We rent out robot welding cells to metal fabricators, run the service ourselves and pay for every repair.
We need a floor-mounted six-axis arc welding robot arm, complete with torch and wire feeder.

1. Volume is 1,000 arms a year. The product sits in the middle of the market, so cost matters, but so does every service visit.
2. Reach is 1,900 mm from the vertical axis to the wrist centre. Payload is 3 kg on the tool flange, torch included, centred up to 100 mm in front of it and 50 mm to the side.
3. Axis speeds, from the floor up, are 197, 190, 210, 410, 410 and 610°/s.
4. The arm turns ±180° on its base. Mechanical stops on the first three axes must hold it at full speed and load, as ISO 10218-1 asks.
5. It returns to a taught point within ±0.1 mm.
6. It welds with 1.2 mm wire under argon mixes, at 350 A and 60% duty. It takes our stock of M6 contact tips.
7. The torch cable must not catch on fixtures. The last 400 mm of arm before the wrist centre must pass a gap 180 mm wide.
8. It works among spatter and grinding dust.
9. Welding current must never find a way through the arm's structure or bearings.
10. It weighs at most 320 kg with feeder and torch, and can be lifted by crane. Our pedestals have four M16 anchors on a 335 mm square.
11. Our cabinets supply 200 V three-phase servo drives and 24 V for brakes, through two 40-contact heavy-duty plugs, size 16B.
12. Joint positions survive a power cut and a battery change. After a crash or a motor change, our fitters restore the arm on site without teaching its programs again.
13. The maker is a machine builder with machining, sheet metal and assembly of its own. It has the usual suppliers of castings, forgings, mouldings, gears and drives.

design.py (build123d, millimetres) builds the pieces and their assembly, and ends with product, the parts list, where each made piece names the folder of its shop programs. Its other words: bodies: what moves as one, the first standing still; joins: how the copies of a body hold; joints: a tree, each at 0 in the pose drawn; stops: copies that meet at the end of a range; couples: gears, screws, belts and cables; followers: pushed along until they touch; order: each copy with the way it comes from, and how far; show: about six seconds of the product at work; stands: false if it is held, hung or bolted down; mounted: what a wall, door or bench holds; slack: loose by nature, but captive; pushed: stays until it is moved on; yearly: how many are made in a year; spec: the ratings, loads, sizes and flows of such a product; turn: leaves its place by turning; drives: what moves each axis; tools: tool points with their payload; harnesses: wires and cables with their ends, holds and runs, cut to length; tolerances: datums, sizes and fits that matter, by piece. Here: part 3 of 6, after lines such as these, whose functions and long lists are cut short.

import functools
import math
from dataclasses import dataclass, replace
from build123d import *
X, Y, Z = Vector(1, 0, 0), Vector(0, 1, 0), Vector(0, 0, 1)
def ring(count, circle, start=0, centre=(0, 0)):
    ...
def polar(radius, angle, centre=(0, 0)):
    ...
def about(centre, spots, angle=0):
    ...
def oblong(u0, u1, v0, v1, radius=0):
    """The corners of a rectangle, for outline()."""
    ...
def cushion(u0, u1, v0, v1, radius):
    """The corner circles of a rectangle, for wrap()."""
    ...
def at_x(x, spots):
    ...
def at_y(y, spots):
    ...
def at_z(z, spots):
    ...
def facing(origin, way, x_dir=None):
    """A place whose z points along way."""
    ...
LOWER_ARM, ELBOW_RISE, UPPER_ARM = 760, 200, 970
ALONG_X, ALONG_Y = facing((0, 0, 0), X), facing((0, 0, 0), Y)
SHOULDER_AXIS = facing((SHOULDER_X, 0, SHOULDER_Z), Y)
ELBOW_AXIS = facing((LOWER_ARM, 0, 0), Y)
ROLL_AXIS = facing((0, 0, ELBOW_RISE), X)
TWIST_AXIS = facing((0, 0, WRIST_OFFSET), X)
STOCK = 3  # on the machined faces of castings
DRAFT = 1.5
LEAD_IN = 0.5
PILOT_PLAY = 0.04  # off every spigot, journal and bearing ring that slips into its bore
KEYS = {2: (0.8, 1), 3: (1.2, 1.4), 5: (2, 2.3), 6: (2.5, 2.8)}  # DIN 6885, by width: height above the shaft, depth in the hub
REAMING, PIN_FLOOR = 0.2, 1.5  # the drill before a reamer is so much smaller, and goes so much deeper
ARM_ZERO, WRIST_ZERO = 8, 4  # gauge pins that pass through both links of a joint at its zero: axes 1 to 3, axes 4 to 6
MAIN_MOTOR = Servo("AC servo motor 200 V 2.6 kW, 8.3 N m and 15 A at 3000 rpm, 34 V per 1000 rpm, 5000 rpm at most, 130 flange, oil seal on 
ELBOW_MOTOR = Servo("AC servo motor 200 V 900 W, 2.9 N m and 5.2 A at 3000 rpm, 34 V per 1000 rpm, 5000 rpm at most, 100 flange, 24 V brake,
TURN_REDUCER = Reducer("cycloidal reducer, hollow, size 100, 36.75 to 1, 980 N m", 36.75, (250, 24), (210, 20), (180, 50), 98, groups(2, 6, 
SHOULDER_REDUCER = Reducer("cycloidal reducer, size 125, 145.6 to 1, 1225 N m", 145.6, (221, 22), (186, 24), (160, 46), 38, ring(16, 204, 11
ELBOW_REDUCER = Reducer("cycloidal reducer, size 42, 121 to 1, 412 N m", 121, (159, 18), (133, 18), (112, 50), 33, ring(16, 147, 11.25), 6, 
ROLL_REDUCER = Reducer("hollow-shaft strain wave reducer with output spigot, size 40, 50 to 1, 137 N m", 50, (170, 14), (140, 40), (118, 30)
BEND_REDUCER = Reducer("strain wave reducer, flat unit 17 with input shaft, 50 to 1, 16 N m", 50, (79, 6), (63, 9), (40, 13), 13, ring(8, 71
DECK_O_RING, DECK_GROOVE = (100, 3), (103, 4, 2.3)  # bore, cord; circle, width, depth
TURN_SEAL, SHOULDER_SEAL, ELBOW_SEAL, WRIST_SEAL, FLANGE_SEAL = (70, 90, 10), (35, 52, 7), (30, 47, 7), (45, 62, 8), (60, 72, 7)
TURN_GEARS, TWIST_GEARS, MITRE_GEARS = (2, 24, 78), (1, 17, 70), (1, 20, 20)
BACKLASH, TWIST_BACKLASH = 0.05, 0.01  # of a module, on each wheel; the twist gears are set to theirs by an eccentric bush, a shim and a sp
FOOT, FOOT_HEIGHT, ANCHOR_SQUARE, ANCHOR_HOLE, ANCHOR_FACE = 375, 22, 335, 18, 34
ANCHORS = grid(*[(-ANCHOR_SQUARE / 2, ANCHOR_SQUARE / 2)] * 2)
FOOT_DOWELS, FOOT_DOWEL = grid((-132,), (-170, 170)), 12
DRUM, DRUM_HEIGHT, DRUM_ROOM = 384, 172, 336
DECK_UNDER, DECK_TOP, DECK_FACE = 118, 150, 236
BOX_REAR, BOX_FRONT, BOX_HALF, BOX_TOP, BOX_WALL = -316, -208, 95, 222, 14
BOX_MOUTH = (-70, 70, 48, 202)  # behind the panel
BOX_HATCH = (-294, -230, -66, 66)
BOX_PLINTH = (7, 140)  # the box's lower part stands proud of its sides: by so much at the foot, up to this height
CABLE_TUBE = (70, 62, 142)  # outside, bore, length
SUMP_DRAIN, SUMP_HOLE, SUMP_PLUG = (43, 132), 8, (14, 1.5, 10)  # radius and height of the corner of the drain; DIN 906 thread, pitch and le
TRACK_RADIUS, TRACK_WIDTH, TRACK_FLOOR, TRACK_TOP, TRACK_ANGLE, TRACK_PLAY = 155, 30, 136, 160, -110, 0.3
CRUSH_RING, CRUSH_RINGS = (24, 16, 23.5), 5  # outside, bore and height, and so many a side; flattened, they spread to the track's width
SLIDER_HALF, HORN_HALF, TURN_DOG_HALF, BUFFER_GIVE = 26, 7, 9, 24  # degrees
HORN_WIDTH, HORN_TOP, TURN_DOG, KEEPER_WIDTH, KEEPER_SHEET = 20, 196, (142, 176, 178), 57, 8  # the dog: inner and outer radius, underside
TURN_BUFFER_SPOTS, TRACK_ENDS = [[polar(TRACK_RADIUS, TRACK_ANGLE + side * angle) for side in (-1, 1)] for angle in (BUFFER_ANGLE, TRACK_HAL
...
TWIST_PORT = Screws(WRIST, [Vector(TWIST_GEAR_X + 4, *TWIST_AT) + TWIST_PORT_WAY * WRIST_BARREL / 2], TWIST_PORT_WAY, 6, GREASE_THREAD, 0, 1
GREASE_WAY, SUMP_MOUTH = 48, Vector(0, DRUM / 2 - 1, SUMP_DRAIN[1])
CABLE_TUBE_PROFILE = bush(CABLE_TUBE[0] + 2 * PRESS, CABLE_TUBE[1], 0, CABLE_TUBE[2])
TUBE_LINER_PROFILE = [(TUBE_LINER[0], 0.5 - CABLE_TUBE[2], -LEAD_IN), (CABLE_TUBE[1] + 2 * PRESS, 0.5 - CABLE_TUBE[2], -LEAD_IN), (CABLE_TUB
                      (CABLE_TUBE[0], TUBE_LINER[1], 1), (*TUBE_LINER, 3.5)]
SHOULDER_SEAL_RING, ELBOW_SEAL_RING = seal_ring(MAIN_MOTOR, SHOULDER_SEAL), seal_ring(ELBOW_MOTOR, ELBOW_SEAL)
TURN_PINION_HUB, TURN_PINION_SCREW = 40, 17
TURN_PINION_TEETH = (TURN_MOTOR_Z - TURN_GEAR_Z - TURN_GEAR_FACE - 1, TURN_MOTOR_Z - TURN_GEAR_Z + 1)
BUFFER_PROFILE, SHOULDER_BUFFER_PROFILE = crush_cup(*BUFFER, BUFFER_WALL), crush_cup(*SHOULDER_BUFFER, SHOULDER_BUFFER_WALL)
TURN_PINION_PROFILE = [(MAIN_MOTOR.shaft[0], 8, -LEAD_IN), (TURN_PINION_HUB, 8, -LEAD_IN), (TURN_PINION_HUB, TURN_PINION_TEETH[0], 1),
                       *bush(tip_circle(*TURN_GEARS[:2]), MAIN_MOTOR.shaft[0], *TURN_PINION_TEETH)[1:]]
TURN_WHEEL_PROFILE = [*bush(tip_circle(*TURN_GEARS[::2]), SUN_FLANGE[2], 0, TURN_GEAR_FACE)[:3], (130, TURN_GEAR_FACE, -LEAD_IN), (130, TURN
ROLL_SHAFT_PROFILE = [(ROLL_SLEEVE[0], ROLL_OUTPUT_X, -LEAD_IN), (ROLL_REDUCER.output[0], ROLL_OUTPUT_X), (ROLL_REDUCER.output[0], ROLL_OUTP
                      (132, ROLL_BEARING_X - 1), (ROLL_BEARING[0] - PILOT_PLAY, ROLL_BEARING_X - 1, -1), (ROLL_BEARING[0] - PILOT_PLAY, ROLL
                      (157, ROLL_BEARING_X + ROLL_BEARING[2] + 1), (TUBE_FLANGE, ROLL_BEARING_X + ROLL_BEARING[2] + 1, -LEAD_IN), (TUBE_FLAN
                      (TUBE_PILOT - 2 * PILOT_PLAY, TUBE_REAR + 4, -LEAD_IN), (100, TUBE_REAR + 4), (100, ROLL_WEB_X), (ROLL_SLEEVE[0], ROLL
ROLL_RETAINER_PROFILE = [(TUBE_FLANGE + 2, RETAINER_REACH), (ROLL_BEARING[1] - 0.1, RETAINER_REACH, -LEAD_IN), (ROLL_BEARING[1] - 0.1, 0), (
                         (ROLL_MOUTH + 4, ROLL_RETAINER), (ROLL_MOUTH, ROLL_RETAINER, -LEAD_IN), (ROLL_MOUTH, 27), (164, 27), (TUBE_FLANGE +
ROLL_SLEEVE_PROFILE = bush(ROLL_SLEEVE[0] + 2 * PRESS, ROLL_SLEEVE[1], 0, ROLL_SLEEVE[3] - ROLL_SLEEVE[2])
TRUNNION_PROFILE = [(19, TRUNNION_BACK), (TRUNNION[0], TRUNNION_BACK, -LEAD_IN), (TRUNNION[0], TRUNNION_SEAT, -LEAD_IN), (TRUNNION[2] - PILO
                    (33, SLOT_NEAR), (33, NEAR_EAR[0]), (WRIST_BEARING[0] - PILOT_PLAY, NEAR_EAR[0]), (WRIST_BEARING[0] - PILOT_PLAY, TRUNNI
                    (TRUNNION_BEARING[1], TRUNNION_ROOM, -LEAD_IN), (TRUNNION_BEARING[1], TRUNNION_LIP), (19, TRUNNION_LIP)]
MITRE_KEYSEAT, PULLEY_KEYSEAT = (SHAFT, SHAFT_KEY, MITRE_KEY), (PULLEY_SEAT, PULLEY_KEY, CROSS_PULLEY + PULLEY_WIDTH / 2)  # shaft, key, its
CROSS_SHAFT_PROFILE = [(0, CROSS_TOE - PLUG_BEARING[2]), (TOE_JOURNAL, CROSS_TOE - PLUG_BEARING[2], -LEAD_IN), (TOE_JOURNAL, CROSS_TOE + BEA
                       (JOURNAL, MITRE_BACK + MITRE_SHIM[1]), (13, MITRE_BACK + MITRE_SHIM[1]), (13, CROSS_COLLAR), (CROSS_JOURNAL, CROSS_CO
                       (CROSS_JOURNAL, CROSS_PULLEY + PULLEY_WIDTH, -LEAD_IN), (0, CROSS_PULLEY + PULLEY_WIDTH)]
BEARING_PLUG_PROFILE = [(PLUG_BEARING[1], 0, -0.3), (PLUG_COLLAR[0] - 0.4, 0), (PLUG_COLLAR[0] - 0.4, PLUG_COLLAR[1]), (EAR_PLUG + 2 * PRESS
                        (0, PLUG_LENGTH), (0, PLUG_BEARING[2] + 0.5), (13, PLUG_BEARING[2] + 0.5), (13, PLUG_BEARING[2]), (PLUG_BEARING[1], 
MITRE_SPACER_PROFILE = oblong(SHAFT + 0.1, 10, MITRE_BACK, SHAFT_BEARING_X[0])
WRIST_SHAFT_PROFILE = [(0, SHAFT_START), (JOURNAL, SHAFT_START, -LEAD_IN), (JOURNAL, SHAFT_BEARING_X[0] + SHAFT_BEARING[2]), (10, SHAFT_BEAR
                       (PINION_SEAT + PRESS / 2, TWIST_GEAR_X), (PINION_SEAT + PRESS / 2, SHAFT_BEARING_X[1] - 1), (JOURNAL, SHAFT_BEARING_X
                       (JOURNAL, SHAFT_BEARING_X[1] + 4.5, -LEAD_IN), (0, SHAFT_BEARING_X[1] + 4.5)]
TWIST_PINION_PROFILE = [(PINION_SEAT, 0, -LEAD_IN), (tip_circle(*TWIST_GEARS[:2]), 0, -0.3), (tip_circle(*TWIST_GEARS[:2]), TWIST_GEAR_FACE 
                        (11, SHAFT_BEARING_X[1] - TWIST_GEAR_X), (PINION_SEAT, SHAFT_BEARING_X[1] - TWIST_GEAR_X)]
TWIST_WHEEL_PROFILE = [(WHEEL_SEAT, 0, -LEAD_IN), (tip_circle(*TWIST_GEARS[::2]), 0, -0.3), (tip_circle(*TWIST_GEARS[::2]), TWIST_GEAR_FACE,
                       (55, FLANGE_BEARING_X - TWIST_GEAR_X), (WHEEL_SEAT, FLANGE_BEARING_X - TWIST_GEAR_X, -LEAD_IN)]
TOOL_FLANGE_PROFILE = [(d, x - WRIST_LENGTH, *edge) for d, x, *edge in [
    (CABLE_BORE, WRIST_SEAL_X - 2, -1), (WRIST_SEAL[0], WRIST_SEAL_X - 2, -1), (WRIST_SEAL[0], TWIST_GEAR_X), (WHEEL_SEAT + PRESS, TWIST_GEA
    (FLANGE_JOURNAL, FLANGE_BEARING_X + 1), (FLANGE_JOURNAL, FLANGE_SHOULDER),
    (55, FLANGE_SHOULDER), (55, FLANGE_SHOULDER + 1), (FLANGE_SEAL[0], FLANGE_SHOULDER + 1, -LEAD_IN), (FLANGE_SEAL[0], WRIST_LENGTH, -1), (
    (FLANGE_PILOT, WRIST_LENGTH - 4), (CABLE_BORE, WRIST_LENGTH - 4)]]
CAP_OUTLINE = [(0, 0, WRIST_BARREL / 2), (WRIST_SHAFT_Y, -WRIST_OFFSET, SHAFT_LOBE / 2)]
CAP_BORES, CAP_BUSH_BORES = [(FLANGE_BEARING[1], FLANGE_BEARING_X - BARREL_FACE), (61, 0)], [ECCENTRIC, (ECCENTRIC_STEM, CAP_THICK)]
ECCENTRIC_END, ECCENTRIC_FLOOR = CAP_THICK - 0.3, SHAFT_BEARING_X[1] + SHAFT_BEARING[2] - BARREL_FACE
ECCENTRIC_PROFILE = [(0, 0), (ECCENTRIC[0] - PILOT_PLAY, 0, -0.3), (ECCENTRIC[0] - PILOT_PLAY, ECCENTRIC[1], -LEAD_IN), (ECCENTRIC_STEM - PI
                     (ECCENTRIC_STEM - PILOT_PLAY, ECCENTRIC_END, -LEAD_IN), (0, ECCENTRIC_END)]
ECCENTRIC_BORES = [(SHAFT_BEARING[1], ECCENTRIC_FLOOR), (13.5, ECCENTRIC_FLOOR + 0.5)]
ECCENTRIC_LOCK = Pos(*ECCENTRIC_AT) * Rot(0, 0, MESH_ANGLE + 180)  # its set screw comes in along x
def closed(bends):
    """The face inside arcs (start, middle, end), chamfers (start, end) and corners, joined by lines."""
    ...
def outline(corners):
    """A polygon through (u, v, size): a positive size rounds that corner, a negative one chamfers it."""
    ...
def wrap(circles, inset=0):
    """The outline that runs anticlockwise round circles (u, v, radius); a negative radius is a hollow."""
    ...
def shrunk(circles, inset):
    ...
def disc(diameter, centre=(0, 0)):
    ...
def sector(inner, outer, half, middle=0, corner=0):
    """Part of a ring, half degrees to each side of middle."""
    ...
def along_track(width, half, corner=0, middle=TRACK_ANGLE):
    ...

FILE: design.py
def track():
    return wrap([(*TRACK_ENDS[0], TRACK_WIDTH / 2), (0, 0, TRACK_RADIUS + TRACK_WIDTH / 2), (*TRACK_ENDS[1], TRACK_WIDTH / 2), (0, 0, TRACK_WIDTH / 2 - TRACK_RADIUS)])


def keeper_seat():
    return along_track(KEEPER_WIDTH + 2, KEEPER_HALF + 7, 11)


def half_section(profile):
    return outline([(d / 2, *rest) for d, *rest in profile])


def spin(profile, axis=Location(), mode=Mode.ADD):
    """Revolves corners (diameter, height, size) about the z of axis."""
    revolve(axis * Plane.XZ.location * half_section(profile), axis.z_axis, mode=mode)


def rod(diameter, start, end, axis=Location(), mode=Mode.ADD):
    extrude(axis * Pos(0, 0, start) * disc(diameter), end - start, dir=axis.z_axis.direction, mode=mode)


def bore(mouth, steps, axis=Location()):
    """A stepped bore from the face at mouth, through steps (diameter, floor), with a lead-in."""
    inward = math.copysign(LEAD_IN, steps[0][1] - mouth)
    profile, level = [(0, mouth), (steps[0][0] + 2 * LEAD_IN, mouth)], mouth + inward
    for diameter, floor in steps:
        profile, level = profile + [(diameter, level), (diameter, floor)], floor
    spin(profile + [(0, level)], axis, Mode.SUBTRACT)


def slab(face, way, start, end, mode=Mode.ADD):
    """Extrudes a sketch in (y, z), (x, z) or (x, y) along X, Y or Z."""
    plane = Plane.YZ if way == X else Plane.XZ if way == Y else Plane.XY
    extrude(Pos(way * start) * plane.location * face, end - start, dir=way, mode=mode)


def block(x0, x1, y0, y1, z0, z1, mode=Mode.ADD):
    slab(outline(oblong(x0, x1, y0, y1)), Z, z0, z1, mode)

def pad(circles, start, end, edge=0, draft=DRAFT, top=None, way=Y, mode=Mode.ADD):
    """A drafted loft from the outline round circles at start to a smaller one at end, whose edge is rounded."""
    plane = Plane.YZ if way == X else Plane.XZ if way == Y else Plane.XY
    top = top or shrunk(circles, abs(end - start) * math.tan(math.radians(draft)))
    with BuildPart() as body:
        loft([Pos(way * level) * plane.location * wrap(rim) for level, rim in ((start, circles), (end, top))], ruled=True)
        if edge:
            fillet(body.faces().sort_by(Axis((0, 0, 0), way * (end - start)))[-1].edges(), edge)
    add(body.part, mode=mode)


def drill(spots, way, diameter, depth):
    """Holes that start at spots, on faces that look along way."""
    with Locations(*[facing(spot, way) for spot in spots]):
        Cylinder(diameter / 2, depth, align=(Align.CENTER, Align.CENTER, Align.MAX), mode=Mode.SUBTRACT)


def tap(*patterns):
    for screws in patterns:
        drill(screws.spots, screws.way, screws.size, screws.thread_depth)
        drill(screws.spots, screws.way, screws.tap_drill, screws.drill_depth)


def grease_way(*ports):
    tap(*ports)
    for port in ports:
        drill(port.spots, port.way, port.tap_drill, GREASE_WAY)


def ream(spots, way, diameter, depth):
    """Blind holes for pins."""
    drill(spots, way, diameter, depth)
    drill(spots, way, diameter - REAMING, depth + PIN_FLOOR)


def dowel_holes(dowels, side=1):
    """In the piece that keeps the pins, or with side -1 in the one that is put over them."""
    ream(dowels.spots, dowels.way * side, dowels.size, dowels.depth)


def clear(screws, sunk=0):
    """Clearance holes through what the screws hold, counterbored by sunk."""
    drill(screws.heads, screws.way, screws.clearance, screws.grip)
    if sunk:
        drill(screws.heads, -screws.way, screws.counterbore, sunk)


def pierce(spots, diameter):
    """Holes along z, right through."""
    with Locations(*spots):
        Hole(diameter / 2)


# ---------------------------------------------------------------- castings: skin as cast, cored room, machined piece
@functools.cache
def base_skin():
    with BuildPart() as skin:
        pad(cushion(-FOOT / 2, FOOT / 2, -FOOT / 2, FOOT / 2, 20), FOOT_HEIGHT, -STOCK, way=Z)
        spin([(0, -STOCK), (DRUM + 14, -STOCK), (DRUM + 16, FOOT_HEIGHT), (DRUM + 2, FOOT_HEIGHT, 6), (DRUM - 4, DRUM_HEIGHT, 8), (DRUM_ROOM + 4, DRUM_HEIGHT, 4),
              (DRUM_ROOM, DECK_TOP - 4, 6), (212, DECK_TOP - 4, 4), (204, DECK_TOP + 4 + STOCK), (0, DECK_TOP + 4 + STOCK)])
        pad(cushion(BOX_REAR - 6, BOX_FRONT + 4, -BOX_HALF - 4, BOX_HALF + 4, 16), FOOT_HEIGHT, BOX_TOP + STOCK, draft=1.2, way=Z)
        pad(cushion(BOX_REAR - 5, BOX_FRONT + 6, -BOX_HALF - BOX_PLINTH[0], BOX_HALF + BOX_PLINTH[0], 16), FOOT_HEIGHT, BOX_PLINTH[1], 2, 1.2, way=Z)
        pad(cushion(BOX_FRONT - 30, -140, -BOX_HALF, BOX_HALF, 16), FOOT_HEIGHT, DRUM_HEIGHT - 12, 8, way=Z)
        loft([Pos(0, 0, z) * sector(TRACK_RADIUS - KEEPER_WIDTH / 2 + lean, DRUM_ROOM / 2 + 6, KEEPER_HALF + 2 - lean / 2, TRACK_ANGLE)
              for z, lean in ((DECK_TOP - 6, 0), (TRACK_TOP + STOCK, 0.5))], ruled=True)
    return skin.part


@functools.cache
def base_room():
    with BuildPart() as room:
        spin([(0, -30), (DRUM_ROOM - 60, -30), (DRUM_ROOM - 56, FOOT_HEIGHT, 4), (DRUM_ROOM, FOOT_HEIGHT, 8), (DRUM_ROOM - 6, DECK_UNDER - STOCK, 14),
              (CABLE_TUBE[0] - 2 * STOCK, DECK_UNDER - STOCK), (CABLE_TUBE[0] - 10, DECK_TOP + 40), (0, DECK_TOP + 40)])
        pad(cushion(BOX_REAR + BOX_WALL, BOX_FRONT - BOX_WALL, BOX_WALL - BOX_HALF, BOX_HALF - BOX_WALL, 12), 34, BOX_TOP - BOX_WALL, 5, draft=1, way=Z)
        slab(outline(oblong(*BOX_MOUTH, 10)), X, BOX_REAR - 30, BOX_REAR + 30)
        slab(outline(oblong(*BOX_HATCH, 10)), Z, BOX_TOP - 30, BOX_TOP + 25)
        slab(outline(oblong(-62, 62, 36, 104, 14)), X, BOX_FRONT - 30, -120)
    return room.part


def make_base():
    with BuildPart() as base:
        add(base_skin())
        add(base_room(), mode=Mode.SUBTRACT)
        split(bisect_by=Plane.XY)
        split(bisect_by=Plane.YZ.offset(BOX_REAR))
        split(bisect_by=Plane.XY.offset(BOX_TOP), keep=Keep.BOTTOM)
        rod(230, DECK_TOP + 4, DECK_TOP + 20, mode=Mode.SUBTRACT)
        bore(DECK_TOP + 4, [(TURN_REDUCER.output[0], DECK_TOP)])
        bore(DECK_TOP, [(CABLE_TUBE[0], DECK_UNDER - 5)])
        spin(oblong(DECK_GROOVE[0] - DECK_GROOVE[1], DECK_GROOVE[0] + DECK_GROOVE[1], DECK_TOP - DECK_GROOVE[2], DECK_TOP), mode=Mode.SUBTRACT)
        rod(DECK_FACE, DECK_UNDER - 10, DECK_UNDER, mode=Mode.SUBTRACT)
        clear(TURN_OUTPUT_SCREWS)
        drill(at_z(FOOT_HEIGHT, ANCHORS), Z, ANCHOR_HOLE, FOOT_HEIGHT)
        drill(at_z(FOOT_HEIGHT, ANCHORS), Z, ANCHOR_FACE, 1.5)
        drill(at_z(FOOT_HEIGHT, FOOT_DOWELS), Z, FOOT_DOWEL, FOOT_HEIGHT)
        slab(keeper_seat(), Z, TRACK_TOP, DRUM_HEIGHT, Mode.SUBTRACT)
        slab(track(), Z, TRACK_FLOOR, TRACK_TOP, Mode.SUBTRACT)
        ream(at_z(DECK_TOP - 2, [TURN_ZERO]), Z, ARM_ZERO, ZERO_DEPTH + 2)
        drill([(0, SUMP_DRAIN[0], DECK_TOP)], Z, SUMP_HOLE, DECK_TOP - SUMP_DRAIN[1])
        way = SUMP_PLUG[0] - SUMP_PLUG[1]
        spin([(0, SUMP_DRAIN[0] - 0.3 * way), (way, SUMP_DRAIN[0]), (way, SUMP_MOUTH.Y), (0, SUMP_MOUTH.Y)], facing(Z * SUMP_DRAIN[1], Y), Mode.SUBTRACT)
        drill([SUMP_MOUTH], Y, SUMP_PLUG[0], SUMP_PLUG[2] + 4)
        tap(PANEL_SCREWS, LID_SCREWS, TIE_BAR_SCREWS, COMB_SCREWS, BASE_EARTH, KEEPER_SCREWS)
    return base.part


def neck_section(z, rear, front, near, far, rear_radius, front_radius, wall=0, rear_wall=0):
    """A D, open toward +y; with walls, the room inside it."""
    lean, open_side = (far - near) * 0.1, far + (70 if wall else 0)
    return Pos(0, 0, z) * outline([(rear + rear_wall, open_side), (rear + rear_wall + lean, near + wall, rear_radius - wall / 2), (front - wall - lean, near + wall, front_radius - wall / 2), (front - wall, open_side)])


@functools.cache
def head_crown():
    with BuildPart() as crown:
        spin([(0, SKIRT_BOTTOM - STOCK), (SKIRT, SKIRT_BOTTOM - STOCK), (SKIRT - 2, SKIRT_TOP, 9), (CROWN + 2, SKIRT_TOP + 2, 5), (CROWN - 4, CROWN_SHOULDER, 14), (220, CROWN_TOP, 80), (0, CROWN_TOP)])
        spin([(0, HEAD_FACE - STOCK), (HEAD_BARREL - 4, HEAD_FACE - STOCK, 3), (HEAD_BARREL, HEAD_BACK + STOCK, 16), (0, HEAD_BACK + STOCK)], SHOULDER_AXIS)
    return crown.part


@functools.cache
def head_hollow():
    with BuildPart() as hollow:
        sections = [neck_section(*row, NECK_WALL, rear_wall) for row, rear_wall in zip(NECK, NECK_REAR_WALLS)]
        loft([Pos(0, 0, -STOCK) * sections[0], *sections[1:-1], Pos(0, 0, STOCK) * sections[-1]])
        for land in STOP_LANDS:
            spin([(0, -LAND_WALL), (LAND_PAD[0], -LAND_WALL, 8), (LAND_PAD[1], LAND_WALL), (0, LAND_WALL)], land, Mode.SUBTRACT)
    return hollow.part


@functools.cache
def head_skin():
    with BuildPart() as skin:
        loft([neck_section(*row) for row in NECK])
        slab(outline(NECK_RIB), X, *NECK_RIB_X)
        for face in NECK_WEB_Y:
            pad(NECK_WEB, sum(NECK_WEB_Y) / 2, face, 5)
        add(head_hollow(), mode=Mode.SUBTRACT)
        for land in STOP_LANDS:
            rod(STOP_LAND, 0, SHOULDER_BUFFER[1], land, Mode.SUBTRACT)
        slab(disc(GLAND_BOSS[0], GLAND_AT), Y, *GLAND_BOSS[1:])
        add(head_crown())
        pad(cushion(-70, 70, TURN_MOTOR_AT[1] - 66, TURN_MOTOR_AT[1] + 70, 18), SKIRT_TOP - 4, TURN_MOTOR_Z + STOCK, way=Z)
        pad(POST_PAD, SKIRT_TOP - 4, POST_Z + STOCK, way=Z)
        pad(HEAD_LUG, HEAD_BACK - 10, HEAD_BACK - 32, 4)
        for spot, diameter, top in [(CROWN_PAD_AT, CROWN_PAD, CROWN_PAD_TOP), *[(spot, LIFT_BOSS, LIFT_Z + STOCK) for spot in LIFT_SPOTS]]:
            spin([(0, CROWN_SHOULDER - 14), (diameter, CROWN_SHOULDER - 14), (diameter - 2, top, 2.5), (0, top)], Pos(*spot))
    return skin.part


@functools.cache
def head_rooms():
    with BuildPart() as below:
        pilot = TURN_REDUCER.body[0] - 2 * STOCK
        spin([(0, SKIRT_BOTTOM - 10), (SKIRT_ROOM, SKIRT_BOTTOM - 10), (SKIRT_ROOM - 4, TURN_SEAT - 4, 6), (290, TURN_SEAT + 8, 6), (257, TURN_SEAT + 8, 2), (255, TURN_SEAT - STOCK), (pilot, TURN_SEAT - STOCK),
              (pilot - 2, TURN_GEAR_Z - 5), (GEAR_ROOM, TURN_GEAR_Z - 5), (GEAR_ROOM - 2, GEAR_ROOM_TOP, 4), (68, GEAR_ROOM_TOP), (66, CROWN_TOP + 14), (0, CROWN_TOP + 14)])
        slab(sector(*TURN_DOG[:2], TURN_DOG_HALF, TRACK_ANGLE + 180, 2), Z, TURN_DOG[2], SKIRT_TOP, Mode.SUBTRACT)
    with BuildPart() as shoulder:
        pilot, floor = SHOULDER_REDUCER.body[0] - 2 * STOCK, HEAD_FACE + SHOULDER_REDUCER.body[1] - 2
        spin([(0, HEAD_FACE - 40), (pilot - 2, HEAD_FACE - 40), (pilot, HEAD_FACE - STOCK - 1), (pilot - 2, floor), (164, floor), (160, HEAD_BACK - SHOULDER_WALL, 6), (0, HEAD_BACK - SHOULDER_WALL)], SHOULDER_AXIS)
    return below.part, shoulder.part


def motor_bores(motor, face):
    """Steps from the grease room outward: the seat of the seal ring, and the motor's pilot."""
    return [(motor.spigot[0] + SEAL_RING_STEP, face - motor.spigot[1] - 1), (motor.spigot[0], face)]


def motor_seat(motor, face, wall, seat, axis):
    rod(seat, face, face + STOCK, axis, Mode.SUBTRACT)
    bore(face, [(motor.spigot[0], face - wall)], axis)
    bore(face - wall, motor_bores(motor, face)[:1], axis)


def make_turning_head():
    with BuildPart() as head:
        add(head_skin())
        add(head_rooms(), mode=Mode.SUBTRACT)
        split(bisect_by=Plane.XY.offset(SKIRT_BOTTOM))
        rod(TURN_FACE, TURN_SEAT - 10, TURN_SEAT, mode=Mode.SUBTRACT)
        bore(TURN_SEAT, [(TURN_REDUCER.body[0], TURN_GEAR_Z - 2)])
        rod(TURN_SEAL[1], GEAR_ROOM_TOP - 1, GEAR_ROOM_TOP + TURN_SEAL[2], mode=Mode.SUBTRACT)
        rod(TURN_SEAL[0] + 4, GEAR_ROOM_TOP, TURN_MOTOR_Z + 5, mode=Mode.SUBTRACT)
        block(-75, 75, 30, 180, TURN_MOTOR_Z, TURN_MOTOR_Z + 10, Mode.SUBTRACT)
        rod(*TURN_MOTOR_BORE[0], TURN_MOTOR_Z, Pos(*TURN_MOTOR_AT), Mode.SUBTRACT)
        bore(TURN_MOTOR_BORE[0][1], TURN_MOTOR_BORE[1:], Pos(*TURN_MOTOR_AT))
        block(-SKIRT / 2, POST_FACE_END, -60, 20, POST_Z, POST_Z + 10, Mode.SUBTRACT)
        rod(HEAD_BARREL + 2, HEAD_FACE - 10, HEAD_FACE, SHOULDER_AXIS, Mode.SUBTRACT)
        bore(HEAD_FACE, [(SHOULDER_REDUCER.body[0], HEAD_FACE + SHOULDER_REDUCER.body[1] + 1)], SHOULDER_AXIS)
        rod(HEAD_BARREL - 6, HEAD_BACK + SEAT_RELIEF, HEAD_BACK + 60, SHOULDER_AXIS, Mode.SUBTRACT)
        motor_seat(MAIN_MOTOR, HEAD_BACK, SHOULDER_WALL, SHOULDER_MOTOR_SEAT, SHOULDER_AXIS)
        for diameter, floor in GLAND_BORES:
            slab(disc(diameter, GLAND_AT), Y, NECK[1][3], floor, Mode.SUBTRACT)
        drill(CROWN_EYES.spots, -Z, LIFT_BOSS + 2, STOCK + 1)
        slab(wrap(LIFT_FLAT), Y, HEAD_FACE, LIFT_TOP[1] + LIFT_FACE / 2, Mode.SUBTRACT)
        drill(at_z(CROWN_TOP, CROWN_FIXTURE_SPOTS), Z, FIXTURE_HOLE, CROWN_TOP - SKIRT_BOTTOM)
        drill(at_z(CROWN_TOP, [TURN_ZERO]), Z, ARM_ZERO, CROWN_TOP - SKIRT_BOTTOM)
        drill(at_y(HEAD_FACE, about(SHOULDER_AT, [SHOULDER_ZERO], 90)), -Y, ARM_ZERO, HEAD_BACK - HEAD_FACE)
        tap(TURN_CASE_SCREWS, TURN_MOTOR_SCREWS, SHOULDER_CASE_SCREWS, SHOULDER_MOTOR_SCREWS, POST_SCREWS, TURN_NIPPLE, SHOULDER_NIPPLE, CROWN_EYES, BARREL_EYE)
        grease_way(SHOULDER_DRAIN)
    return head.part


@functools.cache
def lower_arm_skin():
    with BuildPart() as skin:
        pad(ARM_OUTLINE, ARM_PARTING, ARM_OUTER, ARM_EDGE, 2)
        pad(ARM_OUTLINE, ARM_PARTING, ARM_INNER, 3, 2)
        for x, z, length in EDGE_LUGS:
            for top, edge in ((EDGE_LUG_TOP, 4), (ARM_INNER - 3, 2)):
                pad(cushion(x - length / 2, x + length / 2, z, 8 - WAIST, 7), ARM_PARTING, top, edge, 2)
        pad(shrunk(DOG, (ARM_INNER - DOG_BUFFER_Y) * math.tan(math.radians(DOG_TAPER))), ARM_INNER, DOG_TOP, draft=DOG_TAPER)
        fillet(skin.faces().filter_by(Plane.XZ).sort_by(SortBy.AREA)[-1].inner_wires().edges(), DOG_FILLET)
        with Locations(*[facing(spot, -Y) for spot in at_y(ARM_OUTER + 12, ARM_POSTS)]):
            Cone(8.5, 7, ARM_OUTER + 12 - POST_TOP + STOCK, align=(Align.CENTER, Align.CENTER, Align.MIN))
    return skin.part


@functools.cache
def lower_arm_rooms():
    with BuildPart() as rooms:
        for axis, steps in ((ALONG_Y, [(229, ARM_INNER + 1), (226, -154, 3), (193, -154, 2), (192, SHOULDER_OUTPUT_Y + 4)]),
                            (ELBOW_AXIS, [(141, ARM_INNER + 1), (139, ELBOW_OUTPUT_Y + 4, 2)])):
            spin([(0, ARM_INNER + 1), *steps, (0, steps[-1][1])], axis)
        spin([(0, ARM_INNER), (66, ARM_INNER), (60, ARM_OUTER + ARM_WALL, 8), (0, ARM_OUTER + ARM_WALL)], ELBOW_AXIS)
    return rooms.part


@functools.cache
def lower_arm_hollow():
    with BuildPart() as hollow:
        middle = (ARM_INNER + ARM_OUTER) / 2
        pad(ARM_HOLLOW, middle, ARM_OUTER + ARM_WALL, ARM_EDGE - ARM_WALL, 2)
        pad(ARM_HOLLOW, middle, ARM_INNER - ARM_WALL, 4, 2)
        slab(outline([(0, ARM_INNER - DOG_WALL), (DOG_WALL_END - 8, ARM_INNER - DOG_WALL, 10), (DOG_WALL_END + 20, ARM_INNER), (0, ARM_INNER)]), Z, -SHOULDER_HUB, SHOULDER_HUB, Mode.SUBTRACT)
        for spot in CORE_HOLES:
            slab(disc(CORE_PLUG[0] - 2 * STOCK, spot), Y, middle, DOG_TOP)
    return hollow.part


def make_lower_arm():
    with BuildPart() as arm:
        add(lower_arm_skin())
        add([lower_arm_rooms(), lower_arm_hollow()], mode=Mode.SUBTRACT)
        bore(SHOULDER_OUTPUT_Y + 4, [(SHOULDER_REDUCER.output[0], SHOULDER_OUTPUT_Y)], ALONG_Y)
        bore(ELBOW_OUTPUT_Y + 4, [(ELBOW_REDUCER.output[0], ELBOW_OUTPUT_Y)], ELBOW_AXIS)
        clear(SHOULDER_OUTPUT_SCREWS, 20)
        clear(ELBOW_OUTPUT_SCREWS, 20)
        for spot in at_y(0, CORE_HOLES):
            bore(ARM_INNER, [(CORE_PLUG[0], ARM_INNER - CORE_PLUG[1])], facing(spot, Y))
        for dowel in (SHOULDER_DOWEL, ELBOW_DOWEL):
            drill(dowel.spots, -dowel.way, dowel.size, dowel.depth + PIN_FLOOR)
        drill(at_y(ARM_INNER, [SHOULDER_ZERO, (LOWER_ARM - ELBOW_ZERO, 0)]), Y, ARM_ZERO, ARM_INNER - ARM_OUTER)
        split(bisect_by=Plane.XZ.offset(-POST_TOP), keep=Keep.BOTTOM)
        tap(ARM_CLAMP_SCREWS, CLAMP_PLATE_SCREWS, ARM_CLIP_SCREWS, ARM_EARTH, *SHOULDER_BUFFERS)
    return arm.part


def barrel_section(x, diameter, near, upper, lower):
    half = diameter / 2
    corners = [(near + radius, ELBOW_RISE + side * (half - radius + (near + radius) * math.tan(math.radians(DRAFT))), radius) for side, radius in ((1, upper), (-1, lower))]
    return Plane.YZ.offset(x) * wrap([(*ROLL_AT, half), *corners])


@functools.cache
def elbow_skin():
    with BuildPart() as skin:
        loft([barrel_section(*row) for row in BARREL_SECTIONS])
        for x, way in ((ROLL_REAR, -1), (ROLL_FRONT, 1)):
            ends = [(x + way * STOCK, -130), (x + way * 2 * STOCK, 0), (x + way * STOCK, 130), (x + way * 20, 130), (x + way * 20, -130)]
            slab(outline(ends), Z, 0, 2 * ELBOW_RISE, Mode.SUBTRACT)
        loft([Pos(Y * y) * Plane.XZ.location * wrap(circles) for y, circles in CHIN_SECTIONS.items()])
        split(bisect_by=Plane.XZ.offset(STOCK - HOOD_SEAT), keep=Keep.BOTTOM)
        pad(CHIN, 0, CHIN_FACE + STOCK, 10)
        pad(FLANK_ROOT, 0, HOOD_SEAT - STOCK)
        pad(FLANK_ROOT, 0, 24, 16, 6)
        spin([(0, ELBOW_FACE - STOCK), (ELBOW_BARREL - 6, ELBOW_FACE - STOCK, 6), (ELBOW_BARREL, 0), (ELBOW_BARREL - 2, 28, 14), (0, 28)], ALONG_Y)
        for side in FEEDER_PAD_SIDES:
            pad(FEEDER_PAD, 0, side, 5)
        for side in (-14, 14):
            pad(ROLL_LUG, 0, side, 3, 3)
        pad(STOP_BOSS, HOOD_SEAT, STOP_TOP, 2, top=shrunk(STOP_BOSS_TOP, 1.2))
    return skin.part


@functools.cache
def elbow_rooms():
    with BuildPart() as roll:
        pilot, nose = ROLL_REDUCER.body[0] - 2 * STOCK, ROLL_BORES[1][0] - 2 * STOCK
        spin([(0, ROLL_REAR - 30), (BELT_ROOM, ROLL_REAR - 30), (BELT_ROOM, ROLL_WALL, 6), (pilot, ROLL_WALL), (pilot, ROLL_SEAT + STOCK), (nose, ROLL_SEAT + STOCK),
              (nose, ROLL_FRONT + 50), (0, ROLL_FRONT + 50)], ROLL_AXIS)
        spin([(0, ROLL_REAR - 12), (66, ROLL_REAR - 12), (64, ROLL_REAR + 30, 6), (0, ROLL_REAR + 30)], facing(*at_x(0, [ROLL_MOTOR_AT]), X))
    with BuildPart() as elbow:
        rim, pilot = ELBOW_REDUCER.flange[0] + 2 - 2 * STOCK, ELBOW_REDUCER.body[0] - 2 * STOCK
        spin([(0, ELBOW_FACE - 35), (rim - 2, ELBOW_FACE - 35), (rim, ELBOW_FACE - STOCK - 1), (rim - 2, ELBOW_SEAT - STOCK), (pilot, ELBOW_SEAT - STOCK),
              (pilot - 4, ELBOW_MOTOR_Y - ELBOW_WALL, 6), (0, ELBOW_MOTOR_Y - ELBOW_WALL)], ALONG_Y)
    with BuildPart() as chin:
        spin([(0, ELBOW_MOTOR_Y + STOCK), (ELBOW_MOTOR_ROOM - 4, ELBOW_MOTOR_Y + STOCK), (ELBOW_MOTOR_ROOM + 6, CHIN_FACE + 10), (0, CHIN_FACE + 10)], ALONG_Y)
        pad(CHIN_ROOM, CHIN_FACE + 10, -4, 4, 1)
        pad(FLANK_ROOM, 10, -30)
        pad(shrunk(FLANK_ROOM, 1.5), -29, HOOD_SEAT + 10, top=FLANK_ROOM_END)
    return roll.part, elbow.part, chin.part

def make_elbow_housing():
    with BuildPart() as housing:
        add(elbow_skin())
        add(elbow_rooms(), mode=Mode.SUBTRACT)
        block(ROLL_REAR - 60, ROLL_REAR, STOP_TOP, 130, REAR_FACE_FOOT, 330, Mode.SUBTRACT)
        split(bisect_by=Plane.YZ.offset(FEEDER_PAD_X))
        rod(ELBOW_BARREL - 4, STOP_TOP, ELBOW_FACE, ALONG_Y, Mode.SUBTRACT)
        slab(wrap(HOOD_LAND), Y, STOP_TOP, HOOD_SEAT, Mode.SUBTRACT)
        for spot, normal in zip(STOP_SEATS, STOP_NORMALS):
            slab(Pos(*spot) * Rot(0, 0, normal) * outline(oblong(-10, 0, -40, 40)), Y, STOP_TOP, ELBOW_FACE, Mode.SUBTRACT)
        block(-60, 220, CHIN_FACE, 130, -60, HATCH_TOP, Mode.SUBTRACT)
        rod(ROLL_NOSE + 4, ROLL_FRONT, ROLL_FRONT + 50, ROLL_AXIS, Mode.SUBTRACT)
        bore(ROLL_FRONT, ROLL_BORES, ROLL_AXIS)
        bore(ROLL_SEAT, [(ROLL_REDUCER.body[0], ROLL_WALL - 1)], ROLL_AXIS)
        bore(ELBOW_FACE, [(ELBOW_REDUCER.flange[0] + 2, ELBOW_SEAT)], ALONG_Y)
        bore(ELBOW_SEAT, [(ELBOW_REDUCER.body[0], ELBOW_SEAT + ELBOW_REDUCER.body[1] + 1)], ALONG_Y)
        rod(ELBOW_MOTOR_ROOM - 6, ELBOW_MOTOR_Y + SEAT_RELIEF, ELBOW_MOTOR_Y + 10, ALONG_Y, Mode.SUBTRACT)
        motor_seat(ELBOW_MOTOR, ELBOW_MOTOR_Y, ELBOW_WALL, ELBOW_MOTOR_SEAT, ALONG_Y)
        drill(at_y(HOOD_SEAT, [TUNNEL_AT]), -Y, TUNNEL, TUNNEL_DEPTH)
        rod(REAR_PORT, *REAR_PORT_X, facing(*at_x(0, [REAR_PORT_AT]), X), Mode.SUBTRACT)
        tap(ELBOW_CASE_SCREWS, ELBOW_MOTOR_SCREWS, ROLL_CASE_SCREWS, REAR_PLATE_SCREWS, HOOD_SCREWS, HOOD_CLAMP_SCREW, ELBOW_HATCH_SCREWS, BRACKET_SCREWS, ROLL_RETAINER_SCREWS, STOP_BOSS_SCREWS, *ELBOW_BUFFERS)
        grease_way(ELBOW_NIPPLE, ELBOW_DRAIN)
        drill(at_y(HOOD_SEAT, [PAD_FIXTURE_SPOT]), -Y, FIXTURE_HOLE, CHIN_FACE - HOOD_SEAT)
        ream([(0, ELBOW_FACE, -ELBOW_ZERO)], -Y, ARM_ZERO, ZERO_DEPTH)
        dowel_holes(NOSE_DOWEL)
    return housing.part


@functools.cache
def hood_skin():
    with BuildPart() as skin:
        pad(HOOD_ROOT, HOOD_SEAT + 2, HOOD_TOP, HOOD_EDGE, top=HOOD_CROWN)
        pad(HOOD_LUG, HOOD_SEAT + 2, HOOD_LUG_TOP, 2, 2)
    return skin.part


@functools.cache
def hood_room():
    with BuildPart() as room:
        pad(shrunk(HOOD_ROOT, HOOD_WALL), HOOD_SEAT + 3, HOOD_TOP + HOOD_WALL, HOOD_EDGE - HOOD_WALL, top=shrunk(HOOD_CROWN, HOOD_WALL))
        for spot in HOOD_SCREWS.spots[1:]:
            spin([(0, -4), (13, -4), (16, HOOD_SEAT - HOOD_TOP), (0, HOOD_SEAT - HOOD_TOP)], facing(spot, -Y), Mode.SUBTRACT)
        for end, top in ((38, HOOD_TOP + 10), (20, HOOD_TOP - 1)):
            mouth = about(HOOD_CLAMP, [corner[:2] for corner in cushion(-40, end, -39, 39, 5)], HOOD_CLAMP_ANGLE)
            pad([(*spot, 5) for spot in mouth], HOOD_SEAT + 3, top, draft=2)
        pad(cushion(*HOOD_NOTCH), HOOD_SEAT + 3, STOP_TOP - 2, draft=2)
    return room.part


def make_elbow_hood():
    with BuildPart() as hood:
        add(hood_skin())
        add(hood_room(), mode=Mode.SUBTRACT)
        split(bisect_by=Plane.XZ.offset(-HOOD_SEAT))
        clear(HOOD_SCREWS, 20)
    return hood.part


def tube_section(x, grow=0, corner=TUBE_CORNER):
    y0, y1, z0, z1 = TUBE_SECTION
    radius = corner + grow
    return Plane.YZ.offset(x) * outline([(y0 - grow, z0 + 2 - grow, radius), (0, z0 - grow), (y1 + grow, z0 + 2 - grow, radius), (y1 + grow, z1 - 2 + grow, radius), (0, z1 + grow), (y0 - grow, z1 - 2 + grow, radius)])


@functools.cache
def tube_skin():
    with BuildPart() as skin:
        loft([tube_section(TUBE_REAR + 4, 2, 54), tube_section(260, 0, 46), tube_section(400), tube_section(TUBE_FRONT + STOCK, -1)])
        face = TUBE_REAR + TUBE_FLANGE_THICK + 2
        spin([(0, TUBE_REAR - STOCK), (TUBE_FLANGE, TUBE_REAR - STOCK), (TUBE_FLANGE, face, 4), (TUBE_COLLAR, face + 1), (TUBE_COLLAR, ROLL_FRONT + ROLL_RETAINER + 1, 4), (124, face + 38, 60), (108, face + 80), (0, face + 80)], ALONG_X)
        for side in (-TUBE_HATCH[2], TUBE_HATCH[2]):
            pad(cushion(*TUBE_HATCH[:2], TUBE_PAD_Z - STOCK, -40, 5), 0, side)
    return skin.part


@functools.cache
def tube_room():
    with BuildPart() as room:
        wall = TUBE_FRONT - TUBE_END_WALL - 2
        loft([tube_section(TUBE_REAR + 30, -TUBE_WALL, 52), tube_section(260, -TUBE_WALL, 46), tube_section(400, -TUBE_WALL), tube_section(wall, -TUBE_WALL)])
        rod(TUBE_PILOT - 2 * STOCK, TUBE_REAR - 40, TUBE_REAR + 40, ALONG_X)
        rod(FORK_PILOT - 2 * STOCK, wall - 10, TUBE_FRONT + 40, ALONG_X)
        slab(outline(oblong(*TUBE_WINDOW[:2], -TUBE_WINDOW[2], TUBE_WINDOW[2], 16)), Z, TUBE_PAD_Z - 20, -30)
    return room.part


def make_arm_tube():
    with BuildPart() as tube:
        add(tube_skin())
        add(tube_room(), mode=Mode.SUBTRACT)
        split(bisect_by=Plane.YZ.offset(TUBE_REAR))
        split(bisect_by=Plane.YZ.offset(TUBE_FRONT), keep=Keep.BOTTOM)
        block(TUBE_HATCH[0] - 4, TUBE_FRONT, -50, 50, TUBE_PAD_Z - 10, TUBE_PAD_Z, Mode.SUBTRACT)
        bore(TUBE_REAR, [(TUBE_PILOT, TUBE_REAR + 6)], ALONG_X)
        bore(TUBE_FRONT, [(FORK_PILOT, TUBE_FRONT - TUBE_END_WALL - 4)], ALONG_X)
        spin(oblong(TUBE_COLLAR + 1, TUBE_FLANGE + 10, TUBE_SCREWS.heads[0].X, TUBE_SCREWS.heads[0].X + BACK_FACE), ALONG_X, Mode.SUBTRACT)
        drill([X * (TUBE_FRONT - TUBE_END_WALL)], X, TUBE_END_FACE, BACK_FACE)
        clear(TUBE_SCREWS)
        clear(TUBE_END_SCREWS)
        dowel_holes(TUBE_END_DOWEL, -1)
        drill([(TUBE_REAR, 0, TUBE_CIRCLE / 2)], -X, WRIST_ZERO, TUBE_FLANGE_THICK)
        tap(TUBE_HATCH_SCREWS)
    return tube.part


@functools.cache
def fork_skin():
    with BuildPart() as skin:
        for side in (-1, 1):
            pad(CHEEK, 0, side * (FORK_HALF + 2))
        loft([tube_section(FORK_ROOT - 7, -2), tube_section(FORK_ROOT + 25, -5), tube_section(FORK_ROOT + 70, -20), tube_section(FORK_ROOT + 120, -34)])
        for side in (-1, 1):
            pad(shrunk(CHEEK, FORK_WALL + 1), side * (FORK_HALF + 3), side * CHEEK_FLOOR, 2, 3, mode=Mode.SUBTRACT)
            with Locations(*[facing(spot, Y * side) for spot in at_y(side * (CHEEK_FLOOR - 1), COVER_SPOTS)]):
                Cone(5.5, 5, FORK_HALF + 3 - CHEEK_FLOOR, align=(Align.CENTER, Align.CENTER, Align.MIN))
    return skin.part


@functools.cache
def fork_room():
    with BuildPart() as room:
        slab(outline(BAY), Y, -BAY_HALF, BAY_HALF)
        slab(outline([(SLOT_START, -SLOT_HALF, 10), (SLOT_WIDENS - 40, -SLOT_HALF, 30), (SLOT_WIDENS, SLOT_NEAR, 30), (90, SLOT_NEAR), (90, SLOT_FAR),
                      (SLOT_WIDENS, SLOT_FAR, 30), (SLOT_WIDENS - 40, SLOT_HALF, 30), (SLOT_START, SLOT_HALF, 10)]), Z, -120, 75)
        rod(GROMMET[1], SLOT_START - BAY_WALL, SLOT_START, facing(Z * GROMMET_Z, X))
        rod(FORK_THROAT, FORK_ROOT - 40, FORK_ROOT + 40, ALONG_X)
    return room.part


def motor_window(centre):
    return outline(oblong(centre[0] - MOTOR_WINDOW[0] / 2, centre[0] + MOTOR_WINDOW[0] / 2, centre[1] - MOTOR_WINDOW[1] / 2, centre[1] + MOTOR_WINDOW[1] / 2, 6))


def make_fork():
    with BuildPart() as fork:
        add(fork_skin())
        add(fork_room(), mode=Mode.SUBTRACT)
        block(FORK_ROOT - 4, 60, -FORK_HALF, FORK_HALF, -110, 90, Mode.INTERSECT)
        pilot = FORK_PILOT - PILOT_PLAY
        spin([(pilot - 2 * LEAD_IN, FORK_ROOT - 4), (180, FORK_ROOT - 4), (180, FORK_ROOT), (pilot, FORK_ROOT), (pilot, FORK_ROOT - 4 + LEAD_IN)], ALONG_X, Mode.SUBTRACT)
        for side, centre in ((1, BEND_MOTOR_AT), (-1, TWIST_MOTOR_AT)):
            slab(Pos(*centre) * outline(MOTOR_PLATE_SEAT), Y, side * MOTOR_SEAT, side * FORK_HALF, Mode.SUBTRACT)
            slab(motor_window(centre), Y, -FORK_HALF, FORK_HALF, Mode.SUBTRACT)
        rod(BEND_REDUCER.flange[0] + 1, BEND_SEAT, FORK_HALF, ALONG_Y, Mode.SUBTRACT)
        bore(BEND_SEAT, [(BEND_REDUCER.body[0], SLOT_FAR - 1)], ALONG_Y)
        rod(TRUNNION[0] + 2, -FORK_HALF, TRUNNION_SEAT, ALONG_Y, Mode.SUBTRACT)
        bore(TRUNNION_SEAT, [(TRUNNION[2], SLOT_NEAR + 1)], ALONG_Y)
        drill(at_y(CHEEK_FLOOR, TIE_HOLES), Y, 5, CHEEK_FLOOR - BAY_HALF)
        tap(FORK_SCREWS, NEAR_COVER_SCREWS, FAR_COVER_SCREWS, BEND_CASE_SCREWS, TRUNNION_SCREWS, BEND_PLATE_SCREWS, TWIST_PLATE_SCREWS, NEAR_GUARD_SCREWS, FAR_GUARD_SCREWS)
        dowel_holes(FORK_DOWEL)
        drill(at_y(-CHEEK_FLOOR - 1, about((0, 0), [BEND_ZERO], -90)), -Y, WRIST_ZERO, CHEEK_FLOOR + 1 + SLOT_NEAR)
    return fork.part


@functools.cache
def cover_skin():
    with BuildPart() as skin:
        pad(shrunk(CHEEK, 1), 2 - FORK_HALF, -FORK_HALF - COVER_HEIGHT, COVER_EDGE, COVER_LEAN)
        pad(CHEEK, 2 - FORK_HALF, -FORK_HALF - COVER_RIM, 1)
    return skin.part


@functools.cache
def cover_room():
    with BuildPart() as room:
        pad(shrunk(CHEEK, 1 + COVER_WALL), 3 - FORK_HALF, COVER_WALL - FORK_HALF - COVER_HEIGHT, COVER_EDGE - COVER_WALL, COVER_LEAN)
        with Locations(*[facing(spot, -Y) for spot in at_y(4 - FORK_HALF, COVER_SPOTS)]):
            Cone(5.5, 6, COVER_HEIGHT + 2, align=(Align.CENTER, Align.CENTER, Align.MIN), mode=Mode.SUBTRACT)
    return room.part


@functools.cache
def make_near_cheek_cover():
    with BuildPart() as cover:
        add(cover_skin())
        add(cover_room(), mode=Mode.SUBTRACT)
        split(bisect_by=Plane.XZ.offset(FORK_HALF + GASKET))
        clear(NEAR_COVER_SCREWS, COVER_HEIGHT)
    return cover.part


def make_far_cheek_cover():
    with BuildPart() as cover:
        mirror(make_near_cheek_cover(), Plane.XZ)
    return cover.part


@functools.cache
def wrist_skin():
    with BuildPart() as skin:
        for (y0, y1), edge in ((NEAR_EAR, 9), (FAR_EAR, 4)):
            for face in (y0, y1):
                pad(EAR, (y0 + y1) / 2, face, edge)
        rod(GUIDE[0] + 2, BARREL_REAR - 34, BARREL_REAR - 2, TWIST_AXIS, Mode.SUBTRACT)
        spin([(0, BARREL_REAR - 2), (WRIST_BARREL - 6, BARREL_REAR - 2, 10), (WRIST_BARREL, BARREL_REAR + 30, 60), (WRIST_BARREL, BARREL_FACE + 2), (0, BARREL_FACE + 2)], TWIST_AXIS)
        spin([(0, 60), (SHAFT_LOBE - 8, 60), (SHAFT_LOBE + 1, 100, 60), (SHAFT_LOBE + 1, BARREL_FACE + 2), (0, BARREL_FACE + 2)], SHAFT_AXIS)
    return skin.part


@functools.cache
def wrist_room():
    with BuildPart() as room:
        spin([(0, BARREL_REAR - 20), (CABLE_BORE - 2, BARREL_REAR - 20), (CABLE_BORE - 2, BARREL_REAR + 12), (56, BARREL_REAR + 12, 2), (57, TWIST_GEAR_X - 1),
              (68, TWIST_GEAR_X - 1, 2), (68, BARREL_FACE + 30), (0, BARREL_FACE + 30)], TWIST_AXIS)
    return room.part


def make_wrist_body():
    with BuildPart() as body:
        add(wrist_skin())
        add(wrist_room(), mode=Mode.SUBTRACT)
        split(bisect_by=Plane.YZ.offset(BARREL_FACE), keep=Keep.BOTTOM)
        bore(BARREL_FACE, BARREL_BORES[:1], TWIST_AXIS)
        bore(BARREL_BORES[0][1], BARREL_BORES[1:], TWIST_AXIS)
        for diameter, floor in SHAFT_BORES:
            rod(diameter, floor, BARREL_FACE, SHAFT_AXIS, Mode.SUBTRACT)
        bore(NEAR_EAR[0], EAR_BORES, ALONG_Y)
        bore(FAR_EAR[1], [(BEND_REDUCER.output[0], BEND_OUTPUT_Y)], ALONG_Y)
        clear(BEND_OUTPUT_SCREWS)
        tap(RETAINER_SCREWS, TWIST_PORT)
        dowel_holes(CAP_DOWELS)
        ream(at_y(NEAR_EAR[0], [BEND_ZERO]), -Y, WRIST_ZERO, ZERO_DEPTH)
    return body.part


# ---------------------------------------------------------------- turned pieces and gears
def involute(module, teeth, backlash):
    """Radius and half angle of a tooth's flank from root to tip, at 20 degrees."""
    pitch, pressure = module * teeth / 2, math.radians(20)
    base, root, tip = pitch * math.cos(pressure), pitch - 1.25 * module, pitch + module
    rolled = lambda r: math.tan(math.acos(base / r)) - math.acos(base / r)
    half = lambda r: math.degrees((math.pi / 2 - backlash) / teeth + rolled(pitch) - rolled(max(r, base)))
    start = max(base, root)
    return [(r, half(r)) for r in ([root] if root < base else []) + [start, (start + tip) / 2, tip]]


def cut_teeth(module, teeth, start, end, backlash=BACKLASH):
    flank, bends = involute(module, teeth, backlash), []
    for k in range(teeth):
        rising, falling = [[Vector(*polar(r, 360 * k / teeth + way * half)) for r, half in flank] for way in (-1, 1)]
        bends += [(rising[0],), tuple(rising[-3:]), tuple(falling[:-4:-1]), (falling[0],)]
    slab(disc(module * (teeth + 4)) - closed(bends), Z, start, end, Mode.SUBTRACT)


def keyway(shaft, key, start, end):
    block(0, shaft / 2 + KEYS[key][1], -key / 2, key / 2, start, end, Mode.SUBTRACT)


def fitted_key(shaft, key, start, end):
    """The key that a bought shaft comes with."""
    block(0, shaft / 2 + KEYS[key][0], -key / 2, key / 2, start, end)


def make_cable_tube():
    with BuildPart() as tube:
        spin(CABLE_TUBE_PROFILE)
    return tube.part


def make_tube_liner():
    """Keeps the bundles off the steel over the cable tube's whole length."""
    return plain(TUBE_LINER_PROFILE)


def make_shoulder_seal_ring():
    return plain(SHOULDER_SEAL_RING)


def make_elbow_seal_ring():
    return plain(ELBOW_SEAL_RING)


def make_turn_pinion():
    with BuildPart() as pinion:
        spin(TURN_PINION_PROFILE)
        cut_teeth(*TURN_GEARS[:2], *TURN_PINION_TEETH)
        keyway(MAIN_MOTOR.shaft[0], MAIN_MOTOR.key, 0, TURN_PINION_TEETH[1])
        drill([(TURN_PINION_HUB / 2, 0, TURN_PINION_SCREW)], X, 5, 8)
    return pinion.part


def make_turn_wheel():
    with BuildPart() as wheel:
        spin(TURN_WHEEL_PROFILE)
        cut_teeth(*TURN_GEARS[::2], 0, TURN_GEAR_FACE)
        clear(TURN_WHEEL_SCREWS)
    return wheel.part


def slider_sketches():
    return along_track(TRACK_WIDTH - 2 * TRACK_PLAY, SLIDER_HALF, 2, 0), along_track(HORN_WIDTH, HORN_HALF, 2, 0)


def make_stop_slider():
    shoe, horn = slider_sketches()
    with BuildPart() as slider:
        slab(shoe, Z, TRACK_FLOOR, TRACK_TOP - TRACK_PLAY)
        slab(horn, Z, TRACK_FLOOR, HORN_TOP)
    return slider.part


def make_shoulder_buffer():
    with BuildPart() as cup:
        spin(SHOULDER_BUFFER_PROFILE)
    return cup.part


def make_stop_buffer():
    with BuildPart() as cup:
        spin(BUFFER_PROFILE)
    return cup.part


def make_crush_ring():
    with BuildPart() as tube:
        spin(oblong(CRUSH_RING[1], CRUSH_RING[0], 0, CRUSH_RING[2]))
    return tube.part


def make_roll_retainer():
    with BuildPart() as retainer:
        spin(ROLL_RETAINER_PROFILE)
        spots = ring(len(ROLL_RETAINER_SCREWS.spots), NOSE_CIRCLE)
        pierce(spots, ROLL_RETAINER_SCREWS.clearance)
        drill(at_z(ROLL_RETAINER, spots), Z, ROLL_RETAINER_SCREWS.counterbore, ROLL_RETAINER - ROLL_RETAINER_SCREWS.grip)
        ream([Y * NOSE_CIRCLE / 2], -Z, NOSE_DOWEL.size, NOSE_DOWEL.depth)
        pierce([(0, TUBE_CIRCLE / 2)], WRIST_ZERO)
    return retainer.part


def make_roll_shaft():
    with BuildPart() as shaft:
        spin(ROLL_SHAFT_PROFILE, ALONG_X)
        clear(ROLL_OUTPUT_SCREWS)
        tap(TUBE_SCREWS)
    return shaft.part


def make_roll_sleeve():
    with BuildPart() as sleeve:
        spin(ROLL_SLEEVE_PROFILE)
    return sleeve.part


def make_trunnion():
    with BuildPart() as trunnion:
        spin(TRUNNION_PROFILE, ALONG_Y)
        clear(TRUNNION_SCREWS, 5)
        tap(JACKING_THREADS)
    return trunnion.part


def key_ends(key, middle):
    width, length = key
    return [(0, middle + end * (length - width) / 2, width / 2) for end in (-1, 1)]


def key_floor(diameter, key):
    return diameter / 2 + KEYS[key[0]][0] - key[0]


def keyed_shaft(profile, *keyseats):
    with BuildPart() as shaft:
        spin(profile)
        for diameter, key, middle in keyseats:
            slab(wrap(key_ends(key, middle)), X, key_floor(diameter, key), diameter, Mode.SUBTRACT)
    return shaft.part

def make_cross_shaft():
    return keyed_shaft(CROSS_SHAFT_PROFILE, MITRE_KEYSEAT, PULLEY_KEYSEAT)


def make_wrist_shaft():
    return keyed_shaft(WRIST_SHAFT_PROFILE, MITRE_KEYSEAT)


def make_bearing_plug():
    """Shuts the mitre gears' room, and carries the cross shaft's inner end."""
    return plain(BEARING_PLUG_PROFILE)


def make_mitre_spacer():
    """Ground to the length that sets the wrist shaft's mitre gear in mesh."""
    return plain(MITRE_SPACER_PROFILE)


def make_eccentric_bush():
    """Turned by its slot, it moves the twist pinion into mesh; a set screw locks it."""
    with BuildPart() as eccentric:
        spin(ECCENTRIC_PROFILE)
        for diameter, floor in ECCENTRIC_BORES:
            rod(diameter, 0, floor, Pos(ECCENTRIC_THROW, 0), Mode.SUBTRACT)
        block(-ECCENTRIC_STEM, ECCENTRIC_STEM, -ECCENTRIC_SLOT / 2, ECCENTRIC_SLOT / 2, ECCENTRIC_END - ECCENTRIC_SLOT, ECCENTRIC_END, Mode.SUBTRACT)
    return eccentric.part


def make_twist_pinion():
    with BuildPart() as pinion:
        spin(TWIST_PINION_PROFILE)
        cut_teeth(*TWIST_GEARS[:2], 0, TWIST_GEAR_FACE + 1, TWIST_BACKLASH)
    return pinion.part


def make_twist_wheel():
    with BuildPart() as wheel:
        spin(TWIST_WHEEL_PROFILE)
        cut_teeth(*TWIST_GEARS[::2], 0, TWIST_GEAR_FACE, TWIST_BACKLASH)
    return wheel.part


def make_tool_flange():
    with BuildPart() as flange:
        spin(TOOL_FLANGE_PROFILE)
        tap(MOUNT_SCREWS)
        dowel_holes(FLANGE_DOWEL)
    return flange.part


def make_wrist_cap():
    with BuildPart() as cap:
        slab(wrap(CAP_OUTLINE), Z, 0, CAP_THICK)
        bore(CAP_THICK, CAP_BORES)
        bore(0, CAP_BUSH_BORES, Pos(*ECCENTRIC_AT))
        rod(3, 0, SHAFT_LOBE, ECCENTRIC_LOCK * facing(Z * ECCENTRIC_SCREW, X), Mode.SUBTRACT)
        pierce(CAP_DOWEL_SPOTS, CAP_DOWELS.size)
        pierce(RETAINER_SPOTS, RETAINER_SCREWS.clearance)
    return cap.part


def zero_notch():
    """Retainer and torch mount have one each; a gauge pin lies in both at the twist axis's zero."""
    return wrap([(*TWIST_ZERO, WRIST_ZERO / 2), (2 * TWIST_ZERO[0], 2 * TWIST_ZERO[1], WRIST_ZERO / 2)])
